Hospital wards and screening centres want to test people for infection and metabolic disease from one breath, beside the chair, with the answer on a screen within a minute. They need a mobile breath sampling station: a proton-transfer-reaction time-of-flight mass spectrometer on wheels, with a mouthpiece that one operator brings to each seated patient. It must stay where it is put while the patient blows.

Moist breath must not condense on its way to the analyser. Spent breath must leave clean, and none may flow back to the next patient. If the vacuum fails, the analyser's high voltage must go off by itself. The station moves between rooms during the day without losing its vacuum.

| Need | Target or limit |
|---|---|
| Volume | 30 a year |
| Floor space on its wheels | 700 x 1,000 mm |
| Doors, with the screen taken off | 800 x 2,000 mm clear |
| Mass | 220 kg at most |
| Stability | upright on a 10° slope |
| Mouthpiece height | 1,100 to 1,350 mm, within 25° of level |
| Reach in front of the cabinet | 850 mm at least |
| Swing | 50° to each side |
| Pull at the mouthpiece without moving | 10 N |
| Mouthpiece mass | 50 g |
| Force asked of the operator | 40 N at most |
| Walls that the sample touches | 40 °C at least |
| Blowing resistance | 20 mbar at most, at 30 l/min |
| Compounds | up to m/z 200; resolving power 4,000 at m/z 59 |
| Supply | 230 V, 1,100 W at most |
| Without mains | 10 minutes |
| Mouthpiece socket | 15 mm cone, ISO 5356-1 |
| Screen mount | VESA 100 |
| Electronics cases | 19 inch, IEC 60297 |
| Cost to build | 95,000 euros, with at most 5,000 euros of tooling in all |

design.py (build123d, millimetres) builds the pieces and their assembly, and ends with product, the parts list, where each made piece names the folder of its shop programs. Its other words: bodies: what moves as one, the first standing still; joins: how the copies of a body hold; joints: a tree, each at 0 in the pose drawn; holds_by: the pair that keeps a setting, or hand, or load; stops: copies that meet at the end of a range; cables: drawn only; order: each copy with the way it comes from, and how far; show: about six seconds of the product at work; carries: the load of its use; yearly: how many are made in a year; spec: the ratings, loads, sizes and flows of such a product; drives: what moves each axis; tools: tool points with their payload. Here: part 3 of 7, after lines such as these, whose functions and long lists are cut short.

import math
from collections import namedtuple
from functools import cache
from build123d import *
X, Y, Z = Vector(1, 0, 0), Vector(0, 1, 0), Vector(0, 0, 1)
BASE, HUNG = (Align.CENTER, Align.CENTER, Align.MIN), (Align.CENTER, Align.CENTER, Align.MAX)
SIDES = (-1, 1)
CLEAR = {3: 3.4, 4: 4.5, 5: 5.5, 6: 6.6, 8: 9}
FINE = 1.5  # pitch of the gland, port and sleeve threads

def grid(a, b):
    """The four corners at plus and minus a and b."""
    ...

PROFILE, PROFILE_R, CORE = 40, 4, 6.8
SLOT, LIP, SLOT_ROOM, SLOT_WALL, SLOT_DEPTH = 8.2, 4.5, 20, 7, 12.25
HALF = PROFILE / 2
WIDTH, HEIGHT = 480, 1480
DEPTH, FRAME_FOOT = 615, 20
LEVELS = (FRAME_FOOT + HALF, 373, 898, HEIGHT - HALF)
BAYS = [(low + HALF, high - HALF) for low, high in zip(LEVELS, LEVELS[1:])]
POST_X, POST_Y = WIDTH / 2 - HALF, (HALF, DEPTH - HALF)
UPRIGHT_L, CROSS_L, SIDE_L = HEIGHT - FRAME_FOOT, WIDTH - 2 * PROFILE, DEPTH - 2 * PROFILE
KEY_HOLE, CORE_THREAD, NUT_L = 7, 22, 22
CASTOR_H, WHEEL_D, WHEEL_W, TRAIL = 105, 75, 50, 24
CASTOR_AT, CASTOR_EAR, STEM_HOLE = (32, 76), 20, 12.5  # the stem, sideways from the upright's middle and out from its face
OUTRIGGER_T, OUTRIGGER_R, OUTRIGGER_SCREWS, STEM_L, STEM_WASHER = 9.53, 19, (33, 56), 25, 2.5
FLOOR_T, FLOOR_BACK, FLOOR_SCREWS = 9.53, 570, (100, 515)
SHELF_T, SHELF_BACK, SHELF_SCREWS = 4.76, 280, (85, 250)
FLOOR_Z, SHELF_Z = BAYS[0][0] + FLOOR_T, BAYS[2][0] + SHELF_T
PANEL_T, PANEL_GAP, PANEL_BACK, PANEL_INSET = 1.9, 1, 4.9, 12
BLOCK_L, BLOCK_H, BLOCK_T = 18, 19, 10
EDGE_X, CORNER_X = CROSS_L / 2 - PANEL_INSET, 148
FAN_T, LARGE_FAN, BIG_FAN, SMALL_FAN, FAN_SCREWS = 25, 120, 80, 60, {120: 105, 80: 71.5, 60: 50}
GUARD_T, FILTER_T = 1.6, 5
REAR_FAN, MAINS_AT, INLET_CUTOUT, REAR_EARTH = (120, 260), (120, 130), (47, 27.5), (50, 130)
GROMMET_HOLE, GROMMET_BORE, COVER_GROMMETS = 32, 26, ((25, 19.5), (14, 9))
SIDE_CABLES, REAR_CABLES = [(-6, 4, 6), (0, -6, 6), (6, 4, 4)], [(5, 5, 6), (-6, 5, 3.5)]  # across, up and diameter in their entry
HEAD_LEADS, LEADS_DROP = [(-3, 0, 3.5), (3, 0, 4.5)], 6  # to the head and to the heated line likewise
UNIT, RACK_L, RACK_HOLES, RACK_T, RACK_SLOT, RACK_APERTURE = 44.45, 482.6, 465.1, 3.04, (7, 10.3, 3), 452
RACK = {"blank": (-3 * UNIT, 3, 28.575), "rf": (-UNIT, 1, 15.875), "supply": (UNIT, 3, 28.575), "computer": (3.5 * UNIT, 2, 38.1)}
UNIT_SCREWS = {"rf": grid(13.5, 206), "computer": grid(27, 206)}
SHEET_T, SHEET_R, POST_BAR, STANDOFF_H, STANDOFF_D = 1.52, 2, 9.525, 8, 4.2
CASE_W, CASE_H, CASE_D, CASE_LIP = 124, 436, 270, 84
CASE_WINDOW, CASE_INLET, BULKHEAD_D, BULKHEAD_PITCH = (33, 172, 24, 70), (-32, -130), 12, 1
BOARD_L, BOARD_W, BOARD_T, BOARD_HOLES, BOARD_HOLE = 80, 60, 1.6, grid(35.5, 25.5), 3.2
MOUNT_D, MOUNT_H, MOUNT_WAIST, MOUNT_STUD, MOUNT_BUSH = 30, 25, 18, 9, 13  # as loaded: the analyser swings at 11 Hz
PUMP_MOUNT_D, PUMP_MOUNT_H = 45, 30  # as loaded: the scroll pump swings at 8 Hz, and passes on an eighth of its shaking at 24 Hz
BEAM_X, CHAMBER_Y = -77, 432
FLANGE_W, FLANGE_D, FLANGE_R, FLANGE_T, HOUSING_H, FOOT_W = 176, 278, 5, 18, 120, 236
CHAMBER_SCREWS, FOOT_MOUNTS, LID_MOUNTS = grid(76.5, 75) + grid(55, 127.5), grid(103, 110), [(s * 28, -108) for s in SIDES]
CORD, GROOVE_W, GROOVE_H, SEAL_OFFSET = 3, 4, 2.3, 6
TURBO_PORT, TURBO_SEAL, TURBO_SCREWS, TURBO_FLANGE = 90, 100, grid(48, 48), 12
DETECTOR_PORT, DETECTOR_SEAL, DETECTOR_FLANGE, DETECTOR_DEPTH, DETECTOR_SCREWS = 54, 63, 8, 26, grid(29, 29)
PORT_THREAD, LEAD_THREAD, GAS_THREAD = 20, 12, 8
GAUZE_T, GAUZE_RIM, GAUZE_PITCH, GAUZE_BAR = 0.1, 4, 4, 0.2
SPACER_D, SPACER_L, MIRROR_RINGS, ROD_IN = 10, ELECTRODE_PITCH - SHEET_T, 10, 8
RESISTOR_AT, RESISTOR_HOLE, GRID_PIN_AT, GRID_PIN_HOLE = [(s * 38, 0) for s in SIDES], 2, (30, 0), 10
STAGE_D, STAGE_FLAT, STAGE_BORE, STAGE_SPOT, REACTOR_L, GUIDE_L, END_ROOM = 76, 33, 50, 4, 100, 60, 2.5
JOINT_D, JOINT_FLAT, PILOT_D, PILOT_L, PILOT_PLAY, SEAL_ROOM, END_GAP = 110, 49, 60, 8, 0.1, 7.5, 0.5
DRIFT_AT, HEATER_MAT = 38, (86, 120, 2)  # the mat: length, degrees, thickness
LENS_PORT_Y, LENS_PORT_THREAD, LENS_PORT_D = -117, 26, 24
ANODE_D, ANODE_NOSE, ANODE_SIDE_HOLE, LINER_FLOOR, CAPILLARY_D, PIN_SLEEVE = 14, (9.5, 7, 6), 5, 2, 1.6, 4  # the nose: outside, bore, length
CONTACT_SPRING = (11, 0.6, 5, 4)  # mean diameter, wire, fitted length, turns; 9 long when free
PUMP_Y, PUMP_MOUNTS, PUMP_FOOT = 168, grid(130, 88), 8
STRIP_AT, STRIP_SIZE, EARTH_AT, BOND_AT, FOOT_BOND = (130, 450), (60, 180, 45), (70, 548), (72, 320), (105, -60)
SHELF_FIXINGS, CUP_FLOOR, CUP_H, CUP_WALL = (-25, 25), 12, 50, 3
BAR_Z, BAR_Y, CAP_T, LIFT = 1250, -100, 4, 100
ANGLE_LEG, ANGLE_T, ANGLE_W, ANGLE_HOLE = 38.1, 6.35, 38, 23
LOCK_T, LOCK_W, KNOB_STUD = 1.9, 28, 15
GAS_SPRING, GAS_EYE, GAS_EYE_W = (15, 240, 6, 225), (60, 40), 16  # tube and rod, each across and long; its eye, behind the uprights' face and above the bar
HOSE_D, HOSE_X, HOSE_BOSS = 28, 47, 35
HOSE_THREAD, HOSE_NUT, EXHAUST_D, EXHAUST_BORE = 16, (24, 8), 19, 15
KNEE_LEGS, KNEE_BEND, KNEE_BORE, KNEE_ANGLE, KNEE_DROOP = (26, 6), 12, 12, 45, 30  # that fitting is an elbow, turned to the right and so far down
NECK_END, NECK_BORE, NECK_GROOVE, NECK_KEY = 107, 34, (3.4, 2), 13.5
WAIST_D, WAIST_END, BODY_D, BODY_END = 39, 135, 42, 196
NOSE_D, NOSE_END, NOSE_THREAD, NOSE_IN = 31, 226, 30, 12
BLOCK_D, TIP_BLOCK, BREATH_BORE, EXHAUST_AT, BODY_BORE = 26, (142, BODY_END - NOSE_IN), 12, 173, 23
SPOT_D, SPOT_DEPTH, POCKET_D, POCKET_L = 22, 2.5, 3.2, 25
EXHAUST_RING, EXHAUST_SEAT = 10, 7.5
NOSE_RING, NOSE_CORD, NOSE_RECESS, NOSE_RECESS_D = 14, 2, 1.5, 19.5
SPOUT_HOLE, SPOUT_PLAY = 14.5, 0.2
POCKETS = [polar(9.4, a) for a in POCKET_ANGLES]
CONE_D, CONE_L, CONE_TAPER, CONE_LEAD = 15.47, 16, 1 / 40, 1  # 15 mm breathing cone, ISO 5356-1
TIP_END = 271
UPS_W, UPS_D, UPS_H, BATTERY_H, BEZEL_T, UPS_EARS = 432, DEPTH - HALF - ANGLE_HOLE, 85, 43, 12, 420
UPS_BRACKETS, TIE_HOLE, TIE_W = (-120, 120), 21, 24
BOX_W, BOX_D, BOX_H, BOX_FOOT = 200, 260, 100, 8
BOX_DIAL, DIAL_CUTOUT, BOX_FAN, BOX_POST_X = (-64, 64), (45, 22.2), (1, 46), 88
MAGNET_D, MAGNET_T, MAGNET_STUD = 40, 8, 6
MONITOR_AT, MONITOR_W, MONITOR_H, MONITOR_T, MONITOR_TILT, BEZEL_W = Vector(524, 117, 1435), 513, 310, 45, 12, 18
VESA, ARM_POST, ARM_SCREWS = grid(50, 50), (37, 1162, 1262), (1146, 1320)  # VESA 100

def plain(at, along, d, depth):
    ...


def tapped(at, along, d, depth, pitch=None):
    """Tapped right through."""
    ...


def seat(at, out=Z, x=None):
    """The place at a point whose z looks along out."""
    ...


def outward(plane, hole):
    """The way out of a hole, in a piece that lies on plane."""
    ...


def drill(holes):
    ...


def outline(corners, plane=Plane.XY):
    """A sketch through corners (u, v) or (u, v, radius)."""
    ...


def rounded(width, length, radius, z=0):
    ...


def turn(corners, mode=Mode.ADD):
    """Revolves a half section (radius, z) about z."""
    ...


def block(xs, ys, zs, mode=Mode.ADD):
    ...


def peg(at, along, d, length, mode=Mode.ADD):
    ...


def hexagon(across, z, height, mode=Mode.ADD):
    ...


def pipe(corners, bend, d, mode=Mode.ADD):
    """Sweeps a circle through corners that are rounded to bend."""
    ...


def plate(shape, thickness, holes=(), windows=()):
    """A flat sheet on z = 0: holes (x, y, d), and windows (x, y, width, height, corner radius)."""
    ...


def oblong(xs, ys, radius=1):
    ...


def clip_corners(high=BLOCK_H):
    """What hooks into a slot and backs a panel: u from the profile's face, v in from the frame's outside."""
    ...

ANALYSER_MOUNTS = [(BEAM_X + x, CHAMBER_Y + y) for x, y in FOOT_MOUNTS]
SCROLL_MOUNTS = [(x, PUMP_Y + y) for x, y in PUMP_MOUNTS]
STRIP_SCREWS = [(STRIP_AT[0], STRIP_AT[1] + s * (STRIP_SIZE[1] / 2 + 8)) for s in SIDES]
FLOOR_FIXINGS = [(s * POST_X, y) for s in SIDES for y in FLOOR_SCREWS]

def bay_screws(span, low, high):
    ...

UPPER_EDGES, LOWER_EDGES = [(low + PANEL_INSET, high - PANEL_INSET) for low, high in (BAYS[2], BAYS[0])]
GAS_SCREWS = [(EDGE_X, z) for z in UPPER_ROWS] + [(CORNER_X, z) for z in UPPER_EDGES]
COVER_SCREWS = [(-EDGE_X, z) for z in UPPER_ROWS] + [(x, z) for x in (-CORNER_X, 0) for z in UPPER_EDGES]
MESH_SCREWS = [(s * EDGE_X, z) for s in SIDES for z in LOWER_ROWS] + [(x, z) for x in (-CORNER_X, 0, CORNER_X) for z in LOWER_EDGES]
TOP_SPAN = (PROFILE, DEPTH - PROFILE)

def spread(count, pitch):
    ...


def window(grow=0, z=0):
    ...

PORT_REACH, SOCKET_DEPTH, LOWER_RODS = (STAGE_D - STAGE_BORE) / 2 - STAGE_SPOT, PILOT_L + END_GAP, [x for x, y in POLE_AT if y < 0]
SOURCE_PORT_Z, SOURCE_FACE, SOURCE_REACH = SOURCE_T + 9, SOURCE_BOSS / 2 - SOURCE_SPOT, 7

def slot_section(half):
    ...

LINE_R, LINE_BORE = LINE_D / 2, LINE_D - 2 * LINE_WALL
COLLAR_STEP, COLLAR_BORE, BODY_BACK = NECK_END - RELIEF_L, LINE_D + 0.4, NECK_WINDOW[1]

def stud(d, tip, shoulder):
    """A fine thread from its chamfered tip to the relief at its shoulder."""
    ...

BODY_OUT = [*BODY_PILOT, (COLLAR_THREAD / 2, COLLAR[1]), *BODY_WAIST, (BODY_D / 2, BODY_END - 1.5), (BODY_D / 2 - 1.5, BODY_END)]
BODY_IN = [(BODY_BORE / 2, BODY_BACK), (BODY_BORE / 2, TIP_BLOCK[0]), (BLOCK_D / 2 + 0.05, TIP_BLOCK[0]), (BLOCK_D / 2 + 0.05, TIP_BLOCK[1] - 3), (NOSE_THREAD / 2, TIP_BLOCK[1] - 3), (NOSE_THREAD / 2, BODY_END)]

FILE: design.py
BODY_HOLES = [tapped((0, SPOT_DEPTH - BODY_D / 2, EXHAUST_AT), Y, HOSE_THREAD, 8.5, FINE), plain((0, -BODY_D / 2, EXHAUST_AT), Y, SPOT_D, SPOT_DEPTH)]


def make_head_body():
    """The flat of its pilot keys it in the neck, so that its leads are never wound up."""
    with BuildPart() as part:
        turn(BODY_OUT + BODY_IN[::-1])
        block((-LINE_R, LINE_R), (-LINE_R, -NECK_KEY), (BODY_BACK, NECK_END), Mode.SUBTRACT)
        drill(BODY_HOLES)
    return part.part


NOSE_OUT = [*stud(NOSE_THREAD, TIP_BLOCK[1], BODY_END + 0.5), (NOSE_D / 2, BODY_END + 0.5), (NOSE_D / 2, NOSE_END - 1.5), (NOSE_D / 2 - 1.5, NOSE_END)]
CONE_END = CONE_D - CONE_TAPER * CONE_L
NOSE_SEAT = [(NOSE_RECESS_D / 2, TIP_BLOCK[1]), (NOSE_RECESS_D / 2, TIP_BLOCK[1] + NOSE_RECESS), (SPOUT_HOLE / 2, TIP_BLOCK[1] + NOSE_RECESS)]
NOSE_BORE = [(SPOUT_HOLE / 2, NOSE_END - CONE_L), (CONE_END / 2, NOSE_END - CONE_L),
             ((CONE_D - CONE_TAPER * CONE_LEAD) / 2, NOSE_END - CONE_LEAD), (CONE_D / 2 + CONE_LEAD, NOSE_END)]


def make_nose():
    """Clamps the tip block and its O-ring; its mouth is a 15 mm socket to ISO 5356-1."""
    with BuildPart() as part:
        turn(NOSE_OUT + (NOSE_SEAT + NOSE_BORE)[::-1])
    return part.part


BLOCK_OUT = [(BLOCK_D / 2 - 0.5, TIP_BLOCK[0]), (BLOCK_D / 2, TIP_BLOCK[0] + 0.5), (BLOCK_D / 2, TIP_BLOCK[1] - 0.5), (BLOCK_D / 2 - 0.5, TIP_BLOCK[1])]
BLOCK_WEB = TIP_BLOCK[0] + 12
SPOUT_R, SPOUT_END = (SPOUT_HOLE - SPOUT_PLAY) / 2, NOSE_END - CONE_L - END_GAP
BLOCK_SPOUT = [(SPOUT_R, TIP_BLOCK[1]), (SPOUT_R, SPOUT_END - 0.5), (SPOUT_R - 0.3, SPOUT_END)]
BLOCK_HOLES = [plain((x, y, TIP_BLOCK[0]), Z, POCKET_D, POCKET_L) for x, y in POCKETS]
BLOCK_PORT = [plain((0, -BLOCK_D / 2, EXHAUST_AT), Y, d, depth) for d, depth in ((EXHAUST_RING + 2 * NOSE_CORD, BLOCK_D / 2 - EXHAUST_SEAT), (EXHAUST_RING, 10))]


def make_tip_block():
    """Heated; its spout lines the nose, so the breath meets no cold wall behind the mouthpiece.
    The sample is drawn from the middle of the breath, and the rest leaves sideways, where the hose fitting's spigot seals on an O-ring."""
    with BuildPart() as part:
        turn([(GAS_THREAD / 2, TIP_BLOCK[0]), *BLOCK_OUT, *BLOCK_SPOUT, (BREATH_BORE / 2, SPOUT_END), (BREATH_BORE / 2, BLOCK_WEB), (GAS_THREAD / 2, BLOCK_WEB)])
        drill(BLOCK_HOLES + BLOCK_PORT)
    return part.part


# ======== Standard parts

BUTTON = {3: (5.7, 1.65, 2), 4: (7.6, 2.2, 2.5), 5: (9.5, 2.75, 3), 6: (10.5, 3.3, 4), 8: (14, 4.4, 5)}  # ISO 7380: head, height, key
CAP = {4: (7, 4, 3), 5: (8.5, 5, 4), 6: (10, 6, 5), 8: (13, 8, 6)}  # ISO 4762


def shank(d, length):
    return [(0, -length), (0.42 * d, -length), (d / 2, 0.08 * d - length), (d / 2, 0)]


@cache
def button_screw(d, length):
    head, high, key = BUTTON[d]
    with BuildPart() as part:
        turn(shank(d, length) + [(head / 2, 0), (head / 2, 0.15 * high), (0.42 * head, 0.55 * high), (0.21 * head, high), (0, high)])
        hexagon(key, 0.45 * high, high, Mode.SUBTRACT)
    return part.part


@cache
def cap_screw(d, length):
    head, high, key = CAP[d]
    with BuildPart() as part:
        turn(shank(d, length) + [(head / 2, 0), (head / 2, 0.9 * high), (0.45 * head, high), (0, high)])
        hexagon(key, 0.45 * high, high, Mode.SUBTRACT)
    return part.part


def set_screw(d, length):
    with BuildPart() as part:
        turn(shank(d, length) + [(0, 0)])
        hexagon(d / 2, -0.4 * length, length, Mode.SUBTRACT)
    return part.part


def nut(d, across, high):
    with BuildPart() as part:
        hexagon(across, 0, high)
        Hole(d / 2)
    return part.part


def rod(d, length, align=HUNG):
    with BuildPart() as part:
        Cylinder(d / 2, length, align=align)
        chamfer(part.edges().filter_by(GeomType.CIRCLE), d / 10)
    return part.part


def o_ring(bore, cord=CORD):
    with BuildPart() as part:
        Torus((bore + cord) / 2, cord / 2)
    return part.part


def make_chamber_ring():
    grow = SEAL_OFFSET
    with BuildPart() as part:
        way = window(grow).face().outer_wire()
        with BuildSketch(Plane(way @ 0, z_dir=way % 0)):
            Circle(CORD / 2)
        sweep(path=way)
    return part.part


def make_dome_nut():
    with BuildPart() as part:
        hexagon(18, 0, 9.6)
        turn([(0, 9), (8.5, 9), (8.5, 24, 8), (0, 24)])
        peg((0, 0, 0), Z, 12, 14.4, Mode.SUBTRACT)
    return part.part


@cache
def slot_nut(d):
    """x runs along the slot, and the profile's face is z = 0."""
    with BuildPart() as part:
        extrude(slot_section([(3.9, -1.5), (3.9, -LIP), (8, -LIP), (8, -8), (5.8, -10.5)]), NUT_L / 2, both=True)
        peg((0, 0, 0), -Z, d, 11, Mode.SUBTRACT)
    return part.part


def make_clip_block():
    with BuildPart() as part:
        extrude(outline(clip_corners()), BLOCK_L / 2, both=True)
        peg((PANEL_INSET, PANEL_BACK, 0), Y, 5, BLOCK_T, Mode.SUBTRACT)
    return part.part


def make_end_cap():
    with BuildPart() as part:
        extrude(rounded(PROFILE, PROFILE, PROFILE_R), CAP_T)
        fillet(part.edges().group_by(Axis.Z)[-1], 1)
        turn([(0, 0), (CORE / 2 + 0.02, 0), (CORE / 2 + 0.02, -9), (CORE / 2 - 0.4, -10), (0, -10)])
    return part.part


def make_lamp():
    with BuildPart() as part:
        turn([(0, 0), (2.9, 0), (2.9, 1), (2.5, 1), (2.5, 8.6, 2.4), (0, 8.6)])
        block((-1.5, 1.5), (-0.25, 0.25), (-4, 0))
    return part.part


def make_rocker():
    with BuildPart() as part:
        block((-9.5, 9.5), (-6.35, 6.35), (-11, 0))
        block((-3.9, 3.9), (-2.4, 2.4), (-17.1, -11))
        block((-10.5, 10.5), (-7.5, 7.5), (0, 2))
        extrude(outline([(-8.3, 2), (8.3, 2), (8.3, 5.1), (-8.3, 3.1)], Plane.XZ), 5, both=True)
    return part.part


def make_foot():
    with BuildPart() as part:
        turn([(0, 0), (14, 0), (11.75, -BOX_FOOT), (0, -BOX_FOOT)])
    return part.part


def grommet(hole, bore):
    r, lip = hole / 2, hole / 2 + 1.5
    with BuildPart() as part:
        turn([(bore / 2, -2), (lip, -2, 1), (lip, 0), (r, 0), (r, PANEL_T), (lip, PANEL_T), (lip, PANEL_T + 2, 1), (bore / 2, PANEL_T + 2)])
    return part.part


def cable_entry(cables):
    """A grommet whose membrane is pierced for each cable, and grips it."""
    with BuildPart() as part:
        add(grommet(GROMMET_HOLE, GROMMET_BORE))
        Cylinder(GROMMET_BORE / 2, PANEL_T, align=BASE)
        drill([plain((x, y, 0), Z, d, PANEL_T) for x, y, d in cables])
    return part.part


def make_rear_entry():
    return cable_entry([(-x, y, d) for x, y, d in REAR_CABLES] + [(-x, y - LEADS_DROP, d) for x, y, d in HEAD_LEADS])


def disc_spring(outside, bore, thick, high):
    """As fitted: it stands on its rim."""
    with BuildPart() as part:
        turn([(bore / 2, high - thick), (outside / 2 - 1, 0), (outside / 2, 0), (outside / 2, thick), (bore / 2 + 1, high), (bore / 2, high)])
    return part.part


LUG_T, TOOTHED_T = 1, 0.6


def make_earth_lug():
    with BuildPart() as part:
        Cylinder(5, LUG_T, align=BASE)
        block((-3, 3), (-14, -3), (0, LUG_T))
        block((-3, 3), (-20, -12), (0, 5))
        Hole(2.65)
    return part.part


def make_eye_bolt():
    with BuildPart() as part:
        turn(shank(8, 13) + [(10, 0), (10, 3), (6, 7), (0, 7)])
        with Locations(seat(Z * 18.5, X)):
            Torus(14, 4)
    return part.part


def make_cable_tie():
    with BuildPart() as part:
        Cylinder(LINE_R + 1, 4.8)
        block((-LINE_R - 5, -LINE_R), (-3, 3), (-3.5, 3.5))
        Cylinder(LINE_R, 8, mode=Mode.SUBTRACT)
    return part.part


# ======== Bought units

HOOD_TOP, HOOD_W, WHEEL_AXLE = CASTOR_H - 8, 19, 10


def make_castor_stem():
    with BuildPart() as part:
        turn([(0, 78), (7, 78), (7, HOOD_TOP), (19, HOOD_TOP), (19, CASTOR_H), (6, CASTOR_H), (6, CASTOR_H + STEM_L), (0, CASTOR_H + STEM_L)])
    return part.part


def make_castor_hood():
    with BuildPart() as part:
        extrude(outline([(-17, 80), (-12, 22, 15), (TRAIL + 28, 12, 20), (TRAIL + 36, 66, 8), (15, 90)], Plane.XZ), HOOD_W / 2, both=True)
        peg((0, 0, 76), Z, 38, HOOD_TOP - 76)
        block((TRAIL, TRAIL + 32), (-14, 14), (78, 83))
        peg((0, 0, 77.9), Z, 14.1, 20, Mode.SUBTRACT)
        peg((TRAIL, -20, WHEEL_D / 2), Y, WHEEL_AXLE + 0.1, 40, Mode.SUBTRACT)
    return part.part


def make_castor_wheels():
    r, inner, outer = WHEEL_D / 2, HOOD_W / 2 + 0.1, WHEEL_W / 2
    half = [(WHEEL_AXLE / 2, inner), (r, inner, 2), (r, outer, 5), (24, outer), (21, outer - 3), (0, outer - 3)]
    with BuildPart() as part:
        turn(half + [(c[0], -c[1], *c[2:]) for c in reversed(half)])
    return part.part


def mount(outside, height):
    """Rubber between a stud below and a bush above."""
    with BuildPart() as part:
        turn(shank(8, MOUNT_STUD) + outside + [(4, height), (4, height - MOUNT_BUSH), (0, height - MOUNT_BUSH)])
    return part.part


def make_rubber_mount():
    r = MOUNT_D / 2
    return mount([(r, 0), (r, 3), (MOUNT_WAIST / 2, MOUNT_H / 2, 6), (r, MOUNT_H - 3), (r, MOUNT_H)], MOUNT_H)


def make_pump_mount():
    r = PUMP_MOUNT_D / 2
    return mount([(r, 0), (r, 12, 4), (10, PUMP_MOUNT_H - 6, 3), (10, PUMP_MOUNT_H)], PUMP_MOUNT_H)


def fan_corners(size):
    return grid(FAN_SCREWS[size] / 2, FAN_SCREWS[size] / 2)


FAN_SHAFT, FAN_STRUT = 8, 3


def fan(size):
    """Frame, struts and stator; it lies behind z = 0."""
    with BuildPart() as part:
        extrude(rounded(size, size, 4), -FAN_T)
        Hole(size / 2 - 2)
        peg((0, 0, -FAN_T), Z, 0.42 * size, FAN_STRUT)
        peg((0, 0, -FAN_T), Z, FAN_SHAFT, FAN_T - 4)
        with Locations((0, 0, -FAN_T)):
            Box(size - 2, FAN_STRUT, FAN_STRUT, align=BASE)
            Box(FAN_STRUT, size - 2, FAN_STRUT, align=BASE)
        drill([plain((x, y, 0), -Z, CLEAR[4], FAN_T) for x, y in fan_corners(size)])
    return part.part


def fan_rotor(size):
    with BuildPart() as part:
        peg((0, 0, -1), -Z, 0.42 * size, FAN_T - FAN_STRUT - 1.1)
        for k in range(7):
            with Locations(Rot(0, 0, k * 360 / 7) * Pos(0.32 * size - 1, 0, -11) * Rot(40, 0, 0)):
                Box(0.25 * size, 0.27 * size, 1.2)
        peg((0, 0, -FAN_T), Z, FAN_SHAFT + 0.1, FAN_T - 3.9, Mode.SUBTRACT)
    return part.part


def wire_guard(size):
    with BuildPart() as part:
        with BuildSketch():
            for radius in range(size // 2 - 2, 4, -8):
                Circle(radius + GUARD_T / 2)
                Circle(radius - GUARD_T / 2, mode=Mode.SUBTRACT)
            for angle in (45, 135):
                Rectangle(FAN_SCREWS[size] * math.sqrt(2), 3, rotation=angle)
            with Locations(*fan_corners(size)):
                Circle(4.2)
                Circle(CLEAR[4] / 2, mode=Mode.SUBTRACT)
        extrude(amount=GUARD_T)
    return part.part


def make_filter_guard():
    with BuildPart() as part:
        extrude(rounded(SMALL_FAN + 1, SMALL_FAN + 1, 3), FILTER_T)
        with BuildSketch(Plane.XY.offset(FILTER_T)):
            for radius in (27, 19, 11):
                Circle(radius)
                Circle(radius - 5.5, mode=Mode.SUBTRACT)
            for angle in (45, 135):
                Rectangle(SMALL_FAN, 3, rotation=angle, mode=Mode.SUBTRACT)
        extrude(amount=-3, mode=Mode.SUBTRACT)
        drill([plain((x, y, 0), Z, CLEAR[4], FILTER_T) for x, y in fan_corners(SMALL_FAN)])
    return part.part


def fitting(thread, reach, across, body_d, length, bore=0):
    """A threaded stub toward -z, a hexagon, and a round body; the sealing ring let into the hexagon's face is left out"""
    with BuildPart() as part:
        turn(shank(thread, reach) + [(body_d / 2, 0), (body_d / 2, length, min(2, body_d / 8)), (0, length)])
        hexagon(across, 0, 12)
        if bore:
            Hole(bore / 2)
    return part.part


FEED_L, CONTACT_L, SIDE_FITTING_L, MIRROR_FEED_H, MIRROR_FEED_OUT = 30, 22, 18, 20, 20


def feedthrough(thread, reach, length, tip):
    """One pin in an alumina sleeve. Its tip is sprung, 2 longer when free, so it makes contact as it is screwed in."""
    with BuildPart() as part:
        add(fitting(thread, reach, {GAS_THREAD: 11, LEAD_THREAD: 17}[thread], thread + 1, length))
        peg((0, 0, 0), -Z, thread / 2, tip - 2)
        peg((0, 0, 0), -Z, 2, tip)
    return part.part


def make_mirror_feedthrough():
    """Its cable leaves sideways, under the analyser."""
    with BuildPart() as part:
        add(feedthrough(LEAD_THREAD, 16, MIRROR_FEED_H, FLANGE_T + SPACER_L))
        peg((0, 0, MIRROR_FEED_H - 6), X, 8, MIRROR_FEED_OUT)
    return part.part


def make_vapour_fitting():
    """Of PEEK; its nose reaches through the liner."""
    with BuildPart() as part:
        add(fitting(GAS_THREAD, SOURCE_REACH, 11, 9, SIDE_FITTING_L))
        peg((0, 0, 0), -Z, PIN_SLEEVE, SOURCE_FACE - ANODE_D / 2 + 1)
        Hole(1.1)
    return part.part


LENS_ELBOW_L, LENS_ELBOW_OUT = 60, 22


def make_lens_port():
    """Its branch swivels on the threaded stem."""
    with BuildPart() as part:
        add(fitting(LENS_PORT_THREAD, PORT_REACH, 30, 29, LENS_ELBOW_L + 17))
        peg(Z * LENS_ELBOW_L, X, 28, LENS_ELBOW_OUT)
        drill([plain(-Z * PORT_REACH, Z, 22, PORT_REACH + LENS_ELBOW_L + 13), plain(Z * LENS_ELBOW_L, X, 21, LENS_ELBOW_OUT)])
    return part.part


def gauze(width, length, radius):
    """Stretched over a grid's window, and bonded to it with conductive vacuum epoxy. One wire in ten is drawn"""
    cell = GAUZE_PITCH - GAUZE_BAR
    cells = [(x, y, cell, cell, 0) for x in spread(width // GAUZE_PITCH, GAUZE_PITCH) for y in spread(length // GAUZE_PITCH, GAUZE_PITCH)]
    return plate(rounded(width + 2 * GAUZE_RIM, length + 2 * GAUZE_RIM, radius), GAUZE_T, windows=cells)


def make_contact_spring():
    """As fitted, with its ends ground."""
    d, wire, length, turns = CONTACT_SPRING
    with BuildPart() as part:
        with BuildLine():
            coil = Helix(length / turns, length, d / 2)
        with BuildSketch(Plane(coil @ 0, z_dir=coil % 0)):
            Circle(wire / 2)
        sweep(is_frenet=True)
        block((-d, d), (-d, d), (0, length), Mode.INTERSECT)
    return part.part


def post(d, stud, body, length):
    """A round body on a threaded stud."""
    with BuildPart() as part:
        turn(shank(d, stud) + [(body / 2, 0), (body / 2, length), (0, length)])
    return part.part


MAT_TOP = STAGE_D / 2 + 8


def make_reactor_heater():
    """Lies on top of the housing; the box is its sensor and its thermostat."""
    length, angle, thick = HEATER_MAT
    with BuildPart() as part:
        section = oblong((STAGE_D / 2 + 0.05, STAGE_D / 2 + thick), (-length / 2, length / 2), 0)
        revolve(Rot(0, 0, 90 - angle / 2) * Plane.XZ.location * section, Axis.Z, angle)
        block((-7, 7), (STAGE_D / 2 + 0.5, MAT_TOP), (-12, 12))
    return part.part


def bulkhead(thread, bore):
    with BuildPart() as part:
        turn(shank(thread, 20) + [(thread / 2, 16), (0, 16)])
        hexagon(thread + 4, 0, 5)
        hexagon(thread + 2, 9, 11)
        Hole(bore / 2)
    return part.part


INLET_L, INLET_BRANCH, SAMPLE_L, HOSE_NECK, HOSE_CUFF = 22, 14, 52, 10, 24
HOSE_STUB, ROOT_STUB, ROOT_BARB, EXHAUST_VALVE = 5, 15, 18, 7


def make_inlet_fitting():
    """A cross round the PEEK capillary: the line comes from below, clean air from above and calibration gas from the right; the bypass leaves to the left."""
    with BuildPart() as part:
        turn(shank(LEAD_THREAD, 9) + [(7, 0), (7, INLET_L), (0, INLET_L)])
        hexagon(17, 0, 5)
        peg((0, 0, INLET_L - 8), -Y, 11, INLET_BRANCH)
        for way in (X, Y, -X):
            peg((0, 0, INLET_L - 8), way, 9, INLET_BRANCH)
        peg((0, 0, -9), -Z, CAPILLARY_D, 32)
    return part.part


def make_sample_fitting():
    """Its push-in end stands in the neck's windows, where a finger releases the core."""
    with BuildPart() as part:
        turn([(0, -28), (1.6, -28), (1.6, -10), (GAS_THREAD / 2, -10), (GAS_THREAD / 2, 0), (3, 0), (3, SAMPLE_L - 16), (6, SAMPLE_L - 16), (6, SAMPLE_L), (0, SAMPLE_L)])
        hexagon(10, 0, 5)
        Hole(1.1)
    return part.part


HOSE_MOUTH = [(HOSE_THREAD / 2, 0), (SPOT_D / 2 - 0.5, 0), (SPOT_D / 2 - 0.5, 3), (HOSE_D / 2 + 1.5, HOSE_NECK - 2), (HOSE_D / 2 + 1.5, HOSE_CUFF), (HOSE_D / 2 + 0.3, HOSE_CUFF), (HOSE_D / 2 + 0.3, HOSE_NECK), (11, HOSE_NECK)]


def make_hose_fitting():
    """A disc on its spider lets breath out, and none back."""
    end, spigot = EXHAUST_SEAT + NOSE_RECESS + SPOT_DEPTH - BODY_D / 2, EXHAUST_RING / 2 + NOSE_CORD - 0.1
    with BuildPart() as part:
        turn([(EXHAUST_RING / 2, end), (spigot, end), (spigot, -HOSE_STUB), (HOSE_THREAD / 2, -HOSE_STUB), *HOSE_MOUTH, (11, EXHAUST_VALVE), (7.5, EXHAUST_VALVE), (EXHAUST_RING / 2, 1)])
        with Locations((0, 0, EXHAUST_VALVE)):
            Box(16, 1.2, 2, align=HUNG)
        turn([(0, EXHAUST_VALVE - 2), (1, EXHAUST_VALVE - 2), (1, EXHAUST_VALVE + 0.5), (1.8, EXHAUST_VALVE + 0.5), (1.8, EXHAUST_VALVE + 2), (0, EXHAUST_VALVE + 2)])
    return part.part


KNEE_MOUTH = Pos(Z * KNEE_LEGS[0]) * Rot(0, KNEE_ANGLE, 0) * Pos(Z * KNEE_LEGS[1])


def make_root_fitting():
    """An elbow that swivels on its threaded stub; it leads the hose off to the right, clear of the swung boom."""
    end, barb, bore, way = -ROOT_STUB - ROOT_BARB, EXHAUST_BORE / 2, KNEE_BORE / 2, [Vector(), Z * KNEE_LEGS[0], KNEE_MOUTH.position]
    with BuildPart() as cuff:
        turn([*HOSE_MOUTH[1:], (bore, 1), (bore, 0)])
    with BuildPart() as part:
        pipe(way, KNEE_BEND, SPOT_D - 1)
        pipe(way, KNEE_BEND, KNEE_BORE, Mode.SUBTRACT)
        turn([(bore, end), (barb - 0.7, end), (barb, end + 5), (barb, -ROOT_STUB), (HOSE_THREAD / 2, -ROOT_STUB), (HOSE_THREAD / 2, 0), (bore, 0)])
        add(KNEE_MOUTH * cuff.part)
    return part.part


VALVE_SEAT, TRAP_END = NOSE_END + 16, NOSE_END + 25


def make_mouthpiece_adapter():
    """Its 15 mm cone sits in the nose; its cup is the saliva trap."""
    start = NOSE_END - CONE_L + 2
    with BuildPart() as part:
        turn([(5.5, start), (CONE_D / 2 - (CONE_L - 2) * CONE_TAPER / 2, start), (CONE_D / 2, NOSE_END), (CONE_D / 2, NOSE_END + 4), (12, NOSE_END + 9, 2), (12, TRAP_END),
              (10.5, TRAP_END), (10.5, NOSE_END + 10), (5.5, NOSE_END + 10)])
    return part.part

def make_mouthpiece():
    """Valve body with a ribbed spider and a centre head for the disc."""
    with BuildPart() as part:
        turn([(9, VALVE_SEAT - 3), (10.5, VALVE_SEAT - 3), (10.5, TRAP_END), (12, TRAP_END), (12, TRAP_END + 4, 3), (7.2, TRAP_END + 11, 3), (6, TIP_END), (4.8, TIP_END),
              (5.8, TRAP_END + 10), (7.5, TRAP_END + 4), (7.5, VALVE_SEAT), (9, VALVE_SEAT)])
        with Locations((0, 0, VALVE_SEAT)):
            Box(16, 1.2, 4, align=BASE)
            Box(1.2, 16, 4, align=BASE)
        turn([(0, VALVE_SEAT - 2.5), (1.8, VALVE_SEAT - 2.5), (1.8, VALVE_SEAT - 0.5), (1, VALVE_SEAT - 0.5), (1, VALVE_SEAT), (2, VALVE_SEAT), (2, VALVE_SEAT + 4), (0, VALVE_SEAT + 4)])
    return part.part


def make_resistor():
    """Its sprung end caps press on two plates, each with a pin in a plate's hole."""
    with BuildPart() as part:
        peg((0, 0, 0), Z, 5, SPACER_L)
        peg((0, 0, -SHEET_T), Z, RESISTOR_HOLE - 0.2, SPACER_L + 2 * SHEET_T)
    return part.part


DETECTOR_TOP = DETECTOR_FLANGE + 14


def make_detector():
    """So short that it lifts out under the top panel, and leaves through the right side."""
    with BuildPart() as part:
        turn([(0, 2 - DETECTOR_DEPTH), (20, 2 - DETECTOR_DEPTH), (20, -DETECTOR_DEPTH), (25, -DETECTOR_DEPTH), (25, 0), (48, 0), (48, DETECTOR_FLANGE), (0, DETECTOR_FLANGE)])
        for s in SIDES:
            peg((0, s * 12, 0), Z, 12, DETECTOR_TOP)
        drill([plain((x, y, 0), Z, CLEAR[5], DETECTOR_FLANGE) for x, y in DETECTOR_SCREWS])
    return part.part


TURBO_L, TURBO_LENS, TURBO_SIDE, TURBO_FORE, TURBO_DRIVE = 183, (-60, 0, LENS_ELBOW_L), (-75, 0, 125), (0, -75, 165), (0, -95, 90)
TURBO_ROOM, TURBO_SHAFT = 50, 12


def make_turbo_rotor():
    """Three of its rows of blades"""
    with BuildPart() as part:
        peg((0, 0, 4), Z, 36, TURBO_ROOM - 4.1)
        peg((0, 0, 4), Z, TURBO_SHAFT, TURBO_L - 34.1)
        for z in (10, 24, 38):
            with Locations(*[Rot(0, 0, 30 * k) * Pos(30, 0, z) * Rot(40, 0, 0) for k in range(12)]):
                Box(28, 9, 1)
    return part.part


def make_turbo_pump():
    with BuildPart() as part:
        extrude(rounded(HOUSING_H, HOUSING_H, 4), TURBO_FLANGE)
        turn([(0, 0), (52, 0), (52, 30), (58, 36), (58, 145), (46, 151), (46, TURBO_L, 5), (0, TURBO_L)])
        peg((0, 0, 0), Z, TURBO_PORT, TURBO_ROOM, Mode.SUBTRACT)
        peg((0, 0, 0), Z, TURBO_SHAFT + 0.1, TURBO_L - 30, Mode.SUBTRACT)
        block((-32, 32), (TURBO_DRIVE[1], -45), (45, 135))
        peg(TURBO_LENS, X, 24, 15)
        peg(TURBO_SIDE, X, 30, 30)
        peg(TURBO_FORE, Y, 28, 40)
        drill([plain((x, y, 0), Z, CLEAR[8], TURBO_FLANGE) for x, y in TURBO_SCREWS])
    return part.part


SCROLL_AXIS, SCROLL_INLET, SCROLL_PLUG = 118, (160, 100, 150), (-160, 80, 118)


def make_scroll_pump():
    with BuildPart() as part:
        extrude(rounded(300, 200, 10), PUMP_FOOT)
        block((-110, 100), (-50, 50), (0, 70))
        peg((-185, 0, SCROLL_AXIS), X, 146, 370)
        peg((-20, 0, SCROLL_AXIS), X, 190, 130)
        for k in range(7):
            peg((-16 + 20 * k, 0, SCROLL_AXIS), X, 210, 4)
        peg(SCROLL_INLET, -Y, 40, 60)
        peg(SCROLL_PLUG, -Y, 16, 30)
        drill([plain((x, y, 0), Z, CLEAR[8], PUMP_FOOT) for x, y in PUMP_MOUNTS])
    return part.part


def boxed_unit(length, width, height, holes, d):
    """A closed unit on z = 0, with tapped holes from below."""
    with BuildPart() as part:
        extrude(rounded(length, width, 2), height)
        drill([plain((x, y, 0), Z, d, 10) for x, y in holes])
    return part.part


SHELF_HOLES = [(0, y) for y in SHELF_FIXINGS]
SHELF_SIZES = {"Water reservoir": (70, 130), "Calibration bottle": (80, 250), "Clean air unit": (90, 110, 140), "Bypass pump": (60, 90, 70), "Exhaust filter": (70, 120), "Flow controller": (28, 80, 110), "Terminal strip": (40, 80, 40)}


BYPASS_OUT, BYPASS_FILTER = 20, (8, 8, 40, 25)  # the pump's outlet; the filter's thread, stud, diameter and height


def make_bypass_pump():
    with BuildPart() as part:
        add(boxed_unit(*SHELF_SIZES["Bypass pump"], SHELF_HOLES, 5))
        drill([plain((0, BYPASS_OUT, SHELF_SIZES["Bypass pump"][2]), -Z, BYPASS_FILTER[0], 10)])
    return part.part


def bottle(d, height):
    with BuildPart() as part:
        turn([(0, 0), (d / 2, 0), (d / 2, height - 25, d / 4), (12, height - 25), (12, height), (0, height)])
    return part.part


def cup(d):
    """Its rim is a strap with a toggle catch."""
    r = d / 2 + CUP_WALL
    with BuildPart() as part:
        turn([(0, 0), (r, 0), (r, CUP_H), (d / 2, CUP_H), (d / 2, CUP_FLOOR), (0, CUP_FLOOR)])
        block((-12, 12), (-r - 5, 2 - r), (CUP_H - 14, CUP_H))
        drill([plain((x, y, 0), Z, 5, 10) for x, y in SHELF_HOLES])
    return part.part


def make_gas_spring():
    """The origin is the middle of its eye."""
    d, length, rod_d, _ = GAS_SPRING
    with BuildPart() as part:
        peg(-X * GAS_EYE_W / 2, X, d, GAS_EYE_W)
        peg((0, 0, 0), -Z, 8, d)
        peg(-Z * d, -Z, d, length)
        drill([plain(-X * GAS_EYE_W / 2, X, 6.1, GAS_EYE_W), plain(-Z * (d + 10), -Z, rod_d + 0.1, length)])
    return part.part


def make_gas_spring_rod():
    with BuildPart() as part:
        add(post(8, 13, *GAS_SPRING[2:]))
        hexagon(13, 0, 6)
    return part.part


def make_lift_knob():
    with BuildPart() as part:
        add(post(6, KNOB_STUD, 14, 12))
        with BuildSketch(Plane.XY.offset(12)):
            Circle(16)
            with PolarLocations(20, 7):
                Circle(6.5, mode=Mode.SUBTRACT)
        extrude(amount=10)
    return part.part


STRIP_EAR = 3


def make_mains_strip():
    wide, long, high = STRIP_SIZE
    with BuildPart() as part:
        extrude(rounded(wide, long, 4), high)
        extrude(rounded(20, long + 30, 4), STRIP_EAR)
        drill([plain((0, y - STRIP_AT[1], 0), Z, CLEAR[5], STRIP_EAR) for _, y in STRIP_SCREWS])
    return part.part


INLET_DEPTH, DIAL_DEPTH = 32, 95


def barbs(height):
    """The catches of a panel unit, behind the sheet."""
    for s in SIDES:
        extrude(outline([(s * (height / 2 - 1), -PANEL_T), (s * (height / 2 + 0.5), -PANEL_T), (s * (height / 2 - 1), -PANEL_T - 12)], Plane.YZ), 4, both=True)


def make_mains_inlet():
    """IEC 60320 C14, with its switch and fuse."""
    with BuildPart() as part:
        extrude(rounded(*INLET_CUTOUT, 1), -INLET_DEPTH)
        extrude(rounded(INLET_CUTOUT[0] + 4, INLET_CUTOUT[1] + 4, 2), 2.5)
        block((-21, 3), (-8, 8), (-13, 3), Mode.SUBTRACT)
        block((9, 20), (-9, 9), (2, 5))
        barbs(INLET_CUTOUT[1])
    return part.part


MAINS_PLUG_AT, MAINS_PLUG_L, MAINS_PLUG_GRIP = -9, 45, 0.04


def make_mains_plug():
    """IEC 60320 C13, as it sits in the inlet; it locks on the earth pin."""
    with BuildPart() as part:
        with Locations((MAINS_PLUG_AT, 0, -13)):
            Box(24, 16 + MAINS_PLUG_GRIP, 20, align=BASE)
        extrude(Pos(MAINS_PLUG_AT, 0) * rounded(30, 21, 4, 4), MAINS_PLUG_L - 4)
    return part.part


SOCKET_IN, SOCKET_HEX, SOCKET_OUT, PLUG_FROM, PLUG_END = 10, 3, 14, 5, 38


def make_case_socket():
    with BuildPart() as part:
        add(post(BULKHEAD_D, SOCKET_IN, BULKHEAD_D, SOCKET_OUT))
        hexagon(BULKHEAD_D + 4, 0, SOCKET_HEX)
    return part.part


def make_case_plug():
    """As it sits on its socket."""
    with BuildPart() as part:
        turn([(0, SOCKET_OUT), (BULKHEAD_D / 2, SOCKET_OUT), (BULKHEAD_D / 2, PLUG_FROM), (7.5, PLUG_FROM), (7.5, 22), (6, 24), (4.5, PLUG_END), (0, PLUG_END)])
    return part.part


def make_temperature_controller():
    """1/32 DIN."""
    with BuildPart() as part:
        extrude(rounded(*DIAL_CUTOUT, 0.3), -DIAL_DEPTH)
        extrude(rounded(50, 27, 1.5), 5)
        block((-21, 21), (-4, 10), (4.4, 5), Mode.SUBTRACT)
        for k in range(4):
            block((-20 + 11 * k, -13 + 11 * k), (-11, -7), (5, 6))
        barbs(DIAL_CUTOUT[1])
    return part.part


RACK_UNIT_D = 270


def rack_unit(name):
    with BuildPart() as part:
        block((1.5 - RACK[name][1] * UNIT / 2, RACK[name][1] * UNIT / 2 - 1.5), (-CASE_H / 2, CASE_H / 2), (-RACK_UNIT_D, 0))
        drill([plain((x, y, 0), -Z, 4, 10) for x, y in UNIT_SCREWS[name]])
    return part.part


UPS_DISPLAY, BATTERY_LAMPS, BATTERY_SCREWS, FASCIA_T = (162, 43, 73, 71, 3), (162, 21, 75, 6, 2), 205, 3


def ear_threads(heights):
    """For the rack rails, closed by their screws."""
    return [tapped((s * UPS_W / 2, UPS_EARS, z), -X * s, 4, 10) for s in SIDES for z in heights]


UPS_EAR_THREADS, BATTERY_EAR_THREADS = ear_threads((20, 30, 58, 68)), ear_threads((11, 22))
UPS_THREADS = [tapped((x, UPS_D, z), -Y, d, 12) for x in UPS_BRACKETS for z, d in ((ANGLE_HOLE, 6), (UPS_H - TIE_HOLE, 5))] + UPS_EAR_THREADS
BATTERY_THREADS = [tapped((x, UPS_D, TIE_HOLE), -Y, 5, 12) for x in UPS_BRACKETS] + BATTERY_EAR_THREADS


def make_ups():
    with BuildPart() as part:
        block((-UPS_W / 2, UPS_W / 2), (BEZEL_T, UPS_D), (0, UPS_H))
        block((1 - UPS_W / 2, UPS_W / 2 - 1), (FASCIA_T, BEZEL_T), (1, UPS_H))
        drill(UPS_THREADS)
    return part.part


def make_ups_bezel():
    grille = [(-201 + 8.7 * i, 10.5 + 9 * j, 4, 4, 0) for i in range(37) for j in range(8) if not (2 < i < 8 and 2 < j < 5)]
    return plate(oblong((-UPS_W / 2, UPS_W / 2), (1, UPS_H - 2), 2), FASCIA_T, windows=grille + [UPS_DISPLAY])


def make_ups_display():
    x, y, *size = UPS_DISPLAY
    with BuildPart() as part:
        extrude(Pos(x, y) * rounded(*size), FASCIA_T)
        with Locations((x, y - 27, FASCIA_T)), GridLocations(16, 0, 4, 1):
            Box(12, 6, 1.6)
        with Locations((x, y + 28, FASCIA_T)):
            Box(12, 6, 1.6)
        with Locations((x, y - 3, FASCIA_T)):
            Box(60, 34, 1, mode=Mode.SUBTRACT)
    return part.part


def flanged(shape):
    """A front piece whose rim of 1 lies behind the edge of its opening."""
    with BuildPart() as part:
        extrude(shape, FASCIA_T, dir=Z)
        extrude(offset(shape, 1, mode=Mode.PRIVATE), 1, dir=Z)
    return part.part


def make_battery_lamps():
    return flanged(Pos(*BATTERY_LAMPS[:2]) * rounded(*BATTERY_LAMPS[2:]))


def battery_front():
    return flanged(oblong((3 - UPS_W / 2, UPS_W / 2 - 3), (3, BATTERY_H - 3), 2))


def make_battery_bezel():
    with BuildPart() as part:
        add(battery_front())
        add(make_battery_lamps(), mode=Mode.SUBTRACT)
        drill([plain((s * BATTERY_SCREWS, BATTERY_H / 2, FASCIA_T), -Z, 4, FASCIA_T) for s in SIDES])
    return part.part


def make_battery():
    front = Plane.XZ.offset(-FASCIA_T) * battery_front()
    with BuildPart() as part:
        block((-UPS_W / 2, UPS_W / 2), (0, UPS_D), (0, BATTERY_H))
        add(front, mode=Mode.SUBTRACT)
        drill(BATTERY_THREADS)
    return part.part


CAMERA_HEAD = Vector(18, 0, 143)


def make_camera():
    """Its gooseneck is drawn stiff"""
    with BuildPart() as part:
        turn([(0, 0), (40, 0), (40, 16, 6), (0, 16)])
        pipe([(0, 0, 10), (0, 0, 70), CAMERA_HEAD + Vector(1, 0, 4)], 200, 16)
        with Locations(CAMERA_HEAD):
            Cone(33, 39, 56, align=BASE)
        with Locations(CAMERA_HEAD + Z * 48):
            Sphere(32)
        peg(CAMERA_HEAD + Vector(0, 30, 62), Y, 22, 10, Mode.SUBTRACT)
        drill([plain((0, 0, 0), Z, MAGNET_D + 1, MAGNET_T), plain((0, 0, MAGNET_T), Z, 5, MAGNET_STUD + 2)])
    return part.part


SCREEN = (MONITOR_W - 2 * BEZEL_W, MONITOR_H - 2 * BEZEL_W, 1)
MONITOR_PLANE = Plane(MONITOR_AT, x_dir=X, z_dir=Vector(0, -1, 0).rotate(Axis.X, MONITOR_TILT))
VESA_T = 3


def make_monitor():
    with BuildPart() as part:
        extrude(rounded(MONITOR_W, MONITOR_H, 4), -22)
        extrude(rounded(340, 220, 20, -22), 22 - MONITOR_T)
        extrude(rounded(*SCREEN), -5, mode=Mode.SUBTRACT)
        for k in range(5):
            block((150 + 16 * k, 160 + 16 * k), (6 - MONITOR_H / 2, 10 - MONITOR_H / 2), (0, 0.8))
        drill([plain((x, y, -MONITOR_T), Z, 4, 10) for x, y in VESA])
    return part.part


def make_screen():
    with BuildPart() as part:
        extrude(rounded(*SCREEN, -5), 2)
    return part.part


ARM_FOOT = Vector(WIDTH / 2, POST_Y[1], 0)


def make_monitor_arm():
    """The origin lies on the face of the upright, at the floor. Its own hinges are drawn fixed"""
    out, low, high = ARM_POST
    vesa = Plane(MONITOR_PLANE.from_local_coords((0, 0, -MONITOR_T)) - ARM_FOOT, x_dir=X, z_dir=-MONITOR_PLANE.z_dir)
    shoulder, head = Vector(out, 0, high - 8), vesa.origin + vesa.z_dir * 50
    elbow = Vector(225, -160, head.Z - 30)
    with BuildPart() as part:
        block((0, ANGLE_T), (-HALF, HALF), (ARM_SCREWS[0] - 12, ARM_SCREWS[1] + 12))
        block((0, out), (-14, 14), (low, low + 16))
        peg((out, 0, low), Z, 44, 56)
        peg((out, 0, low + 57), Z, 48, high - low - 45)
        peg((out, 0, low), Z, 30, 60)
        peg(shoulder - Z * 14, elbow - shoulder + Z * 14, 40, (elbow - shoulder + Z * 14).length)
        peg(elbow - Z * 30, Z, 50, 82)
        peg(elbow + Z * 30, head - elbow - Z * 30, 34, (head - elbow - Z * 30).length)
        peg(head - Z * 24, Z, 42, 48)
        peg(vesa.origin, vesa.z_dir, 36, 45)
        extrude(vesa * rounded(118, 118, 8), VESA_T)
        drill([plain(vesa.from_local_coords((x, y, 0)), vesa.z_dir, CLEAR[4], VESA_T) for x, y in VESA] + [plain((0, 0, z), X, CLEAR[8], ANGLE_T) for z in ARM_SCREWS])
    return part.part


# ======== Where each copy stands

PLACES = {}


def put(name, *places):
    """Notes further copies of a piece, and gives their names."""
    known = PLACES.setdefault(name, [])
    known += places
    return [f"{name}-{k}" for k in range(len(known) - len(places) + 1, len(known) + 1)]


def every(*names):
    return [f"{name}-{k + 1}" for name in names for k in range(len(PLACES[name]))]


def step(copies, way=None, travel=60):
    return {"put": copies} if way is None else {"put": copies, "from": list(way), "travel": travel}


def group(name, steps, way, travel):
    return [{"group": name, "steps": steps}, step(["@" + name], way, travel)]


def steered(copies, *moves):
    return {"put": copies, "path": [list(move) for move in moves]}


def on(plane, spots, z=0):
    return [plane.location * Pos(x, y, z) for x, y in spots]


def under(plane, spots, z=0):
    return [plane.location * Pos(x, y, z) * Rot(0, 180, 0) for x, y in spots]


ORDER, JOINS = [], []
INSIDE_X = WIDTH / 2 - PANEL_BACK
FRONT, REAR = Plane((0, PANEL_BACK, 0), x_dir=X, z_dir=-Y), Plane((0, DEPTH - PANEL_BACK, 0), x_dir=-X, z_dir=Y)
LEFT, RIGHT = Plane((-INSIDE_X, DEPTH / 2, 0), x_dir=-Y, z_dir=-X), Plane((INSIDE_X, DEPTH / 2, 0), x_dir=Y, z_dir=X)
ROOF = Plane.XY.offset(HEIGHT - PANEL_BACK)
CORNERS = [(s * POST_X, y) for y in POST_Y for s in SIDES]
UPRIGHTS = dict(zip(CORNERS, put("Upright", *[Pos(x, y, FRAME_FOOT) for x, y in CORNERS])))


def clip(wall, spot, inward):
    """The block behind a panel's screw; inward points from its profile into the bay."""
    way = wall.x_dir * inward[0] + wall.y_dir * inward[1]
    return seat(wall.from_local_coords((*spot, PANEL_BACK)) - way * PANEL_INSET, wall.z_dir.cross(way), way)


def upright_clips(wall, spots):
    names = []
    for x, z in spots:
        place = clip(wall, (x, z), (-math.copysign(1, x), 0))
        names += put("Clip block", place)
        JOINS.append([names[-1], UPRIGHTS[min(CORNERS, key=lambda c: (Vector(*c, z) - place.position).length)], "clamp"])
    return names


def rail(name, start, way, length, fittings=(), clips=()):
    """A rail with what its slots hold, and a screw in each end whose head runs down an upright's slot."""
    [bar] = put(name, seat(start, way, Z))
    screws = put("Rail screw", seat(start - way * LIP, -way), seat(start + way * (length + LIP), way))
    blocks = put("Clip block", *clips)
    JOINS.extend([clip_block, bar, "clamp"] for clip_block in blocks)
    held = list(fittings) + blocks
    return bar, [step([bar])] + [step(held, way, length + 30)] * bool(held) + [step(screws[:1], -way, 40), step(screws[1:], way, 40)]


def rails(level):
    z, steps = LEVELS[level], []
    edges = {0: [(LOWER_EDGES[0], 1, MESH_SCREWS)], 1: [(LOWER_EDGES[1], -1, MESH_SCREWS)], 2: [(UPPER_EDGES[0], 1, GAS_SCREWS + COVER_SCREWS)], 3: [(UPPER_EDGES[1], -1, GAS_SCREWS + COVER_SCREWS)]}
    clips = [clip(FRONT, spot, (0, way)) for edge, way, spots in edges[level] for spot in spots if spot[1] == edge]
    strip = put("Lower rack strip", seat((0, 0, z + HALF), -X, Z)) if level == 1 else put("Upper rack strip", seat((0, 0, z - HALF), X, -Z)) if level == 2 else []
    nuts = put("Slot nut", *[seat((x, POST_Y[1], HEIGHT), Z, X) for x in UPS_BRACKETS]) if level == 3 else []
    built = [rail("Cross rail", Vector(-CROSS_L / 2, POST_Y[0], z), X, CROSS_L, strip, clips), rail("Cross rail", Vector(-CROSS_L / 2, POST_Y[1], z), X, CROSS_L, nuts)]
    for s in SIDES:
        ys, face = {0: (FLOOR_SCREWS, 1), 1: ((), 1), 2: (SHELF_SCREWS, 1), 3: ((STEADY_Y,), -1)}[level]
        nuts = put("Slot nut" if level else "Earthing nut", *[seat((s * POST_X, y, z + face * HALF), Z * face, Y) for y in ys])
        clips = [clip(ROOF, spot, (-s, 0)) for spot in bay_screws(CROSS_L, *TOP_SPAN) if level == 3 and spot[0] * s > 0]
        built.append(rail("Side rail", Vector(s * POST_X, PROFILE, z), Y, SIDE_L, nuts, clips))
    for bar, parts in built:
        steps += group(bar.lower(), parts, Z, HEIGHT + 60 - z)
    return steps


def bay_clips(bay):
    front = [spot for spot in (MESH_SCREWS, [], GAS_SCREWS + COVER_SCREWS)[bay] if abs(spot[0]) == EDGE_X]
    names = upright_clips(FRONT, front) + upright_clips(REAR, bay_screws(CROSS_L, *BAYS[bay]))
    names += upright_clips(LEFT, bay_screws(SIDE_L, *BAYS[bay])) + upright_clips(RIGHT, bay_screws(SIDE_L, *BAYS[bay]))
    return [step(names, Z, HEIGHT + 20 - BAYS[bay][0])]


ROTORS = {}
FAN_DRIVE, TURBO_DRIVE_RATING = {"rated": 0.003, "peak": 0.005, "speed": 3000 * 6}, {"rated": 0.025, "peak": 0.035, "speed": 60000 * 6}  # N m, and rpm as degrees a second
LARGE_FAN_DRIVE = FAN_DRIVE | {"rated": 0.008, "peak": 0.012}


def motor(case, rotor, place, rating):
    """The fixed and the turning part of a fan or pump."""
    copies = put(case, place) + put(rotor, place)
    ROTORS[copies[1].lower()] = (copies, Plane(place), rating)
    return copies


def fitted_fan(wall, spot, size, front, back=0):
    """A fan behind a wall, its guard before it, and four screws and nuts through both. The large ones are guarded inside too."""
    guard, guard_t = {LARGE_FAN: ("Large wire guard", GUARD_T), BIG_FAN: ("Wire guard", GUARD_T), SMALL_FAN: ("Filter guard", FILTER_T)}[size]
    corners, large = [(spot[0] + x, spot[1] + y) for x, y in fan_corners(size)], size == LARGE_FAN
    steps = [step(motor(f"Fan {size}", f"Fan rotor {size}", on(wall, [spot], back)[0], LARGE_FAN_DRIVE if large else FAN_DRIVE), -wall.z_dir, 10), step(put(guard, *on(wall, [spot], front)), wall.z_dir)]
    steps += [step(put(guard, *under(wall, [spot], back - FAN_T)), -wall.z_dir, 10)] if large else []
    return steps + [step(put("Fan screw", *on(wall, corners, front + guard_t)), wall.z_dir), step(put("Nut M4", *under(wall, corners, back - FAN_T - guard_t * large)), -wall.z_dir, 15)]


def in_hole(name, plane, hole, travel=60, out=0):
    """A piece that comes along a hole, and seats at its mouth or so far out."""
    return step(put(name, plane.location * seat(hole.at - hole.along * out, -hole.along)), outward(plane, hole), travel)


def pressed(name, place, into, way, how="press", travel=30):
    [copy] = put(name, place)
    JOINS.append([copy, into, how])
    return step([copy], way, travel)


def piled(plane, *layers):
    """One piece on the other, each with its thickness."""
    return [step(put(name, *on(plane, [(0, 0)], sum(thick for _, thick in layers[:k]))), plane.z_dir) for k, (name, _) in enumerate(layers)]


def fitted_panel(name, wall, screws, fittings=lambda sheet: []):
    [sheet] = put(name, wall.location)
    extra = fittings(sheet)
    steps = group(sheet.lower(), [step([sheet])] + extra, wall.z_dir, 80) if extra else [step([sheet], wall.z_dir)]
    return steps + [step(put("Panel screw", *on(wall, screws, PANEL_T)), wall.z_dir)]


def earth_point(place, fastener):
    """Toothed washer, lug and screw or nut, on bare metal."""
    return [step(put(name, place * Pos(0, 0, z)), Plane(place).z_dir, 20) for name, z in (("Toothed washer", 0), ("Earth lug", TOOTHED_T), (fastener, TOOTHED_T + LUG_T))]


def fitted_board(name, plane, sheet):
    posts = put("Standoff", *on(plane, BOARD_HOLES))
    JOINS.extend([post, sheet, "press"] for post in posts)
    return [step(posts, -plane.z_dir, 12), step(put(name, *on(plane, [(0, 0)], STANDOFF_H)), plane.z_dir, 100), step(put("Board screw", *on(plane, BOARD_HOLES, STANDOFF_H + BOARD_T)), plane.z_dir, 100)]


# ---- Floor of the frame, on its castors
STEADY_Y = CHAMBER_Y + LID_MOUNTS[0][1]
ORDER += [step(every("Upright"))] + rails(0)
CASTORS = []
for (x, y), heading in zip(CORNERS, (300, 350, 120, 60)):
    out = Y * math.copysign(1, y - DEPTH / 2)
    face, side = Pos(Vector(x, y) + out * HALF) * Rot(0, 0, 180 * (out.Y > 0)), -math.copysign(1, x) * out.Y
    stem, bolts = (face * Pos(side * CASTOR_AT[0], -CASTOR_AT[1])).position, [face.position + Z * z for z in OUTRIGGER_SCREWS]
    hood = Pos(stem) * Rot(0, 0, heading)
    wheels = hood * Pos(TRAIL, 0, WHEEL_D / 2) * Rot(90, 0, 0)
    castor = put("Castor stem", Pos(stem)) + put("Castor hood", hood) + put("Castor wheels", wheels)
    CASTORS.append((castor, stem, Plane(wheels)))
    ORDER += [step(put("Slot nut", *[seat(at, out, Z) for at in bolts]), Z, HEIGHT), step(put("Right outrigger" if side > 0 else "Left outrigger", face), out)]
    ORDER += [step(put("Screw M8x20", *[seat(at + out * OUTRIGGER_T, out) for at in bolts]), out), step(castor, -Z, 40)]
    ORDER += [step(put(name, Pos(stem + Z * (CASTOR_H + OUTRIGGER_T + lying))), Z) for name, lying in (("Washer M12", 0), ("Dome nut", STEM_WASHER))]
FLOOR = Plane.XY.offset(FLOOR_Z)
ORDER += [step(put("Floor plate", Pos(0, 0, BAYS[0][0])), Z, HEIGHT), step(put("Screw M8x20", *on(FLOOR, FLOOR_FIXINGS)), Z), step(put("Rubber mount", *on(FLOOR, ANALYSER_MOUNTS)) + put("Pump mount", *on(FLOOR, SCROLL_MOUNTS)), Z)]
ORDER += [step(put("Mains strip", *on(FLOOR, [STRIP_AT])), Z), step(put("Screw M5x12", *on(FLOOR, STRIP_SCREWS, STRIP_EAR)), Z)]
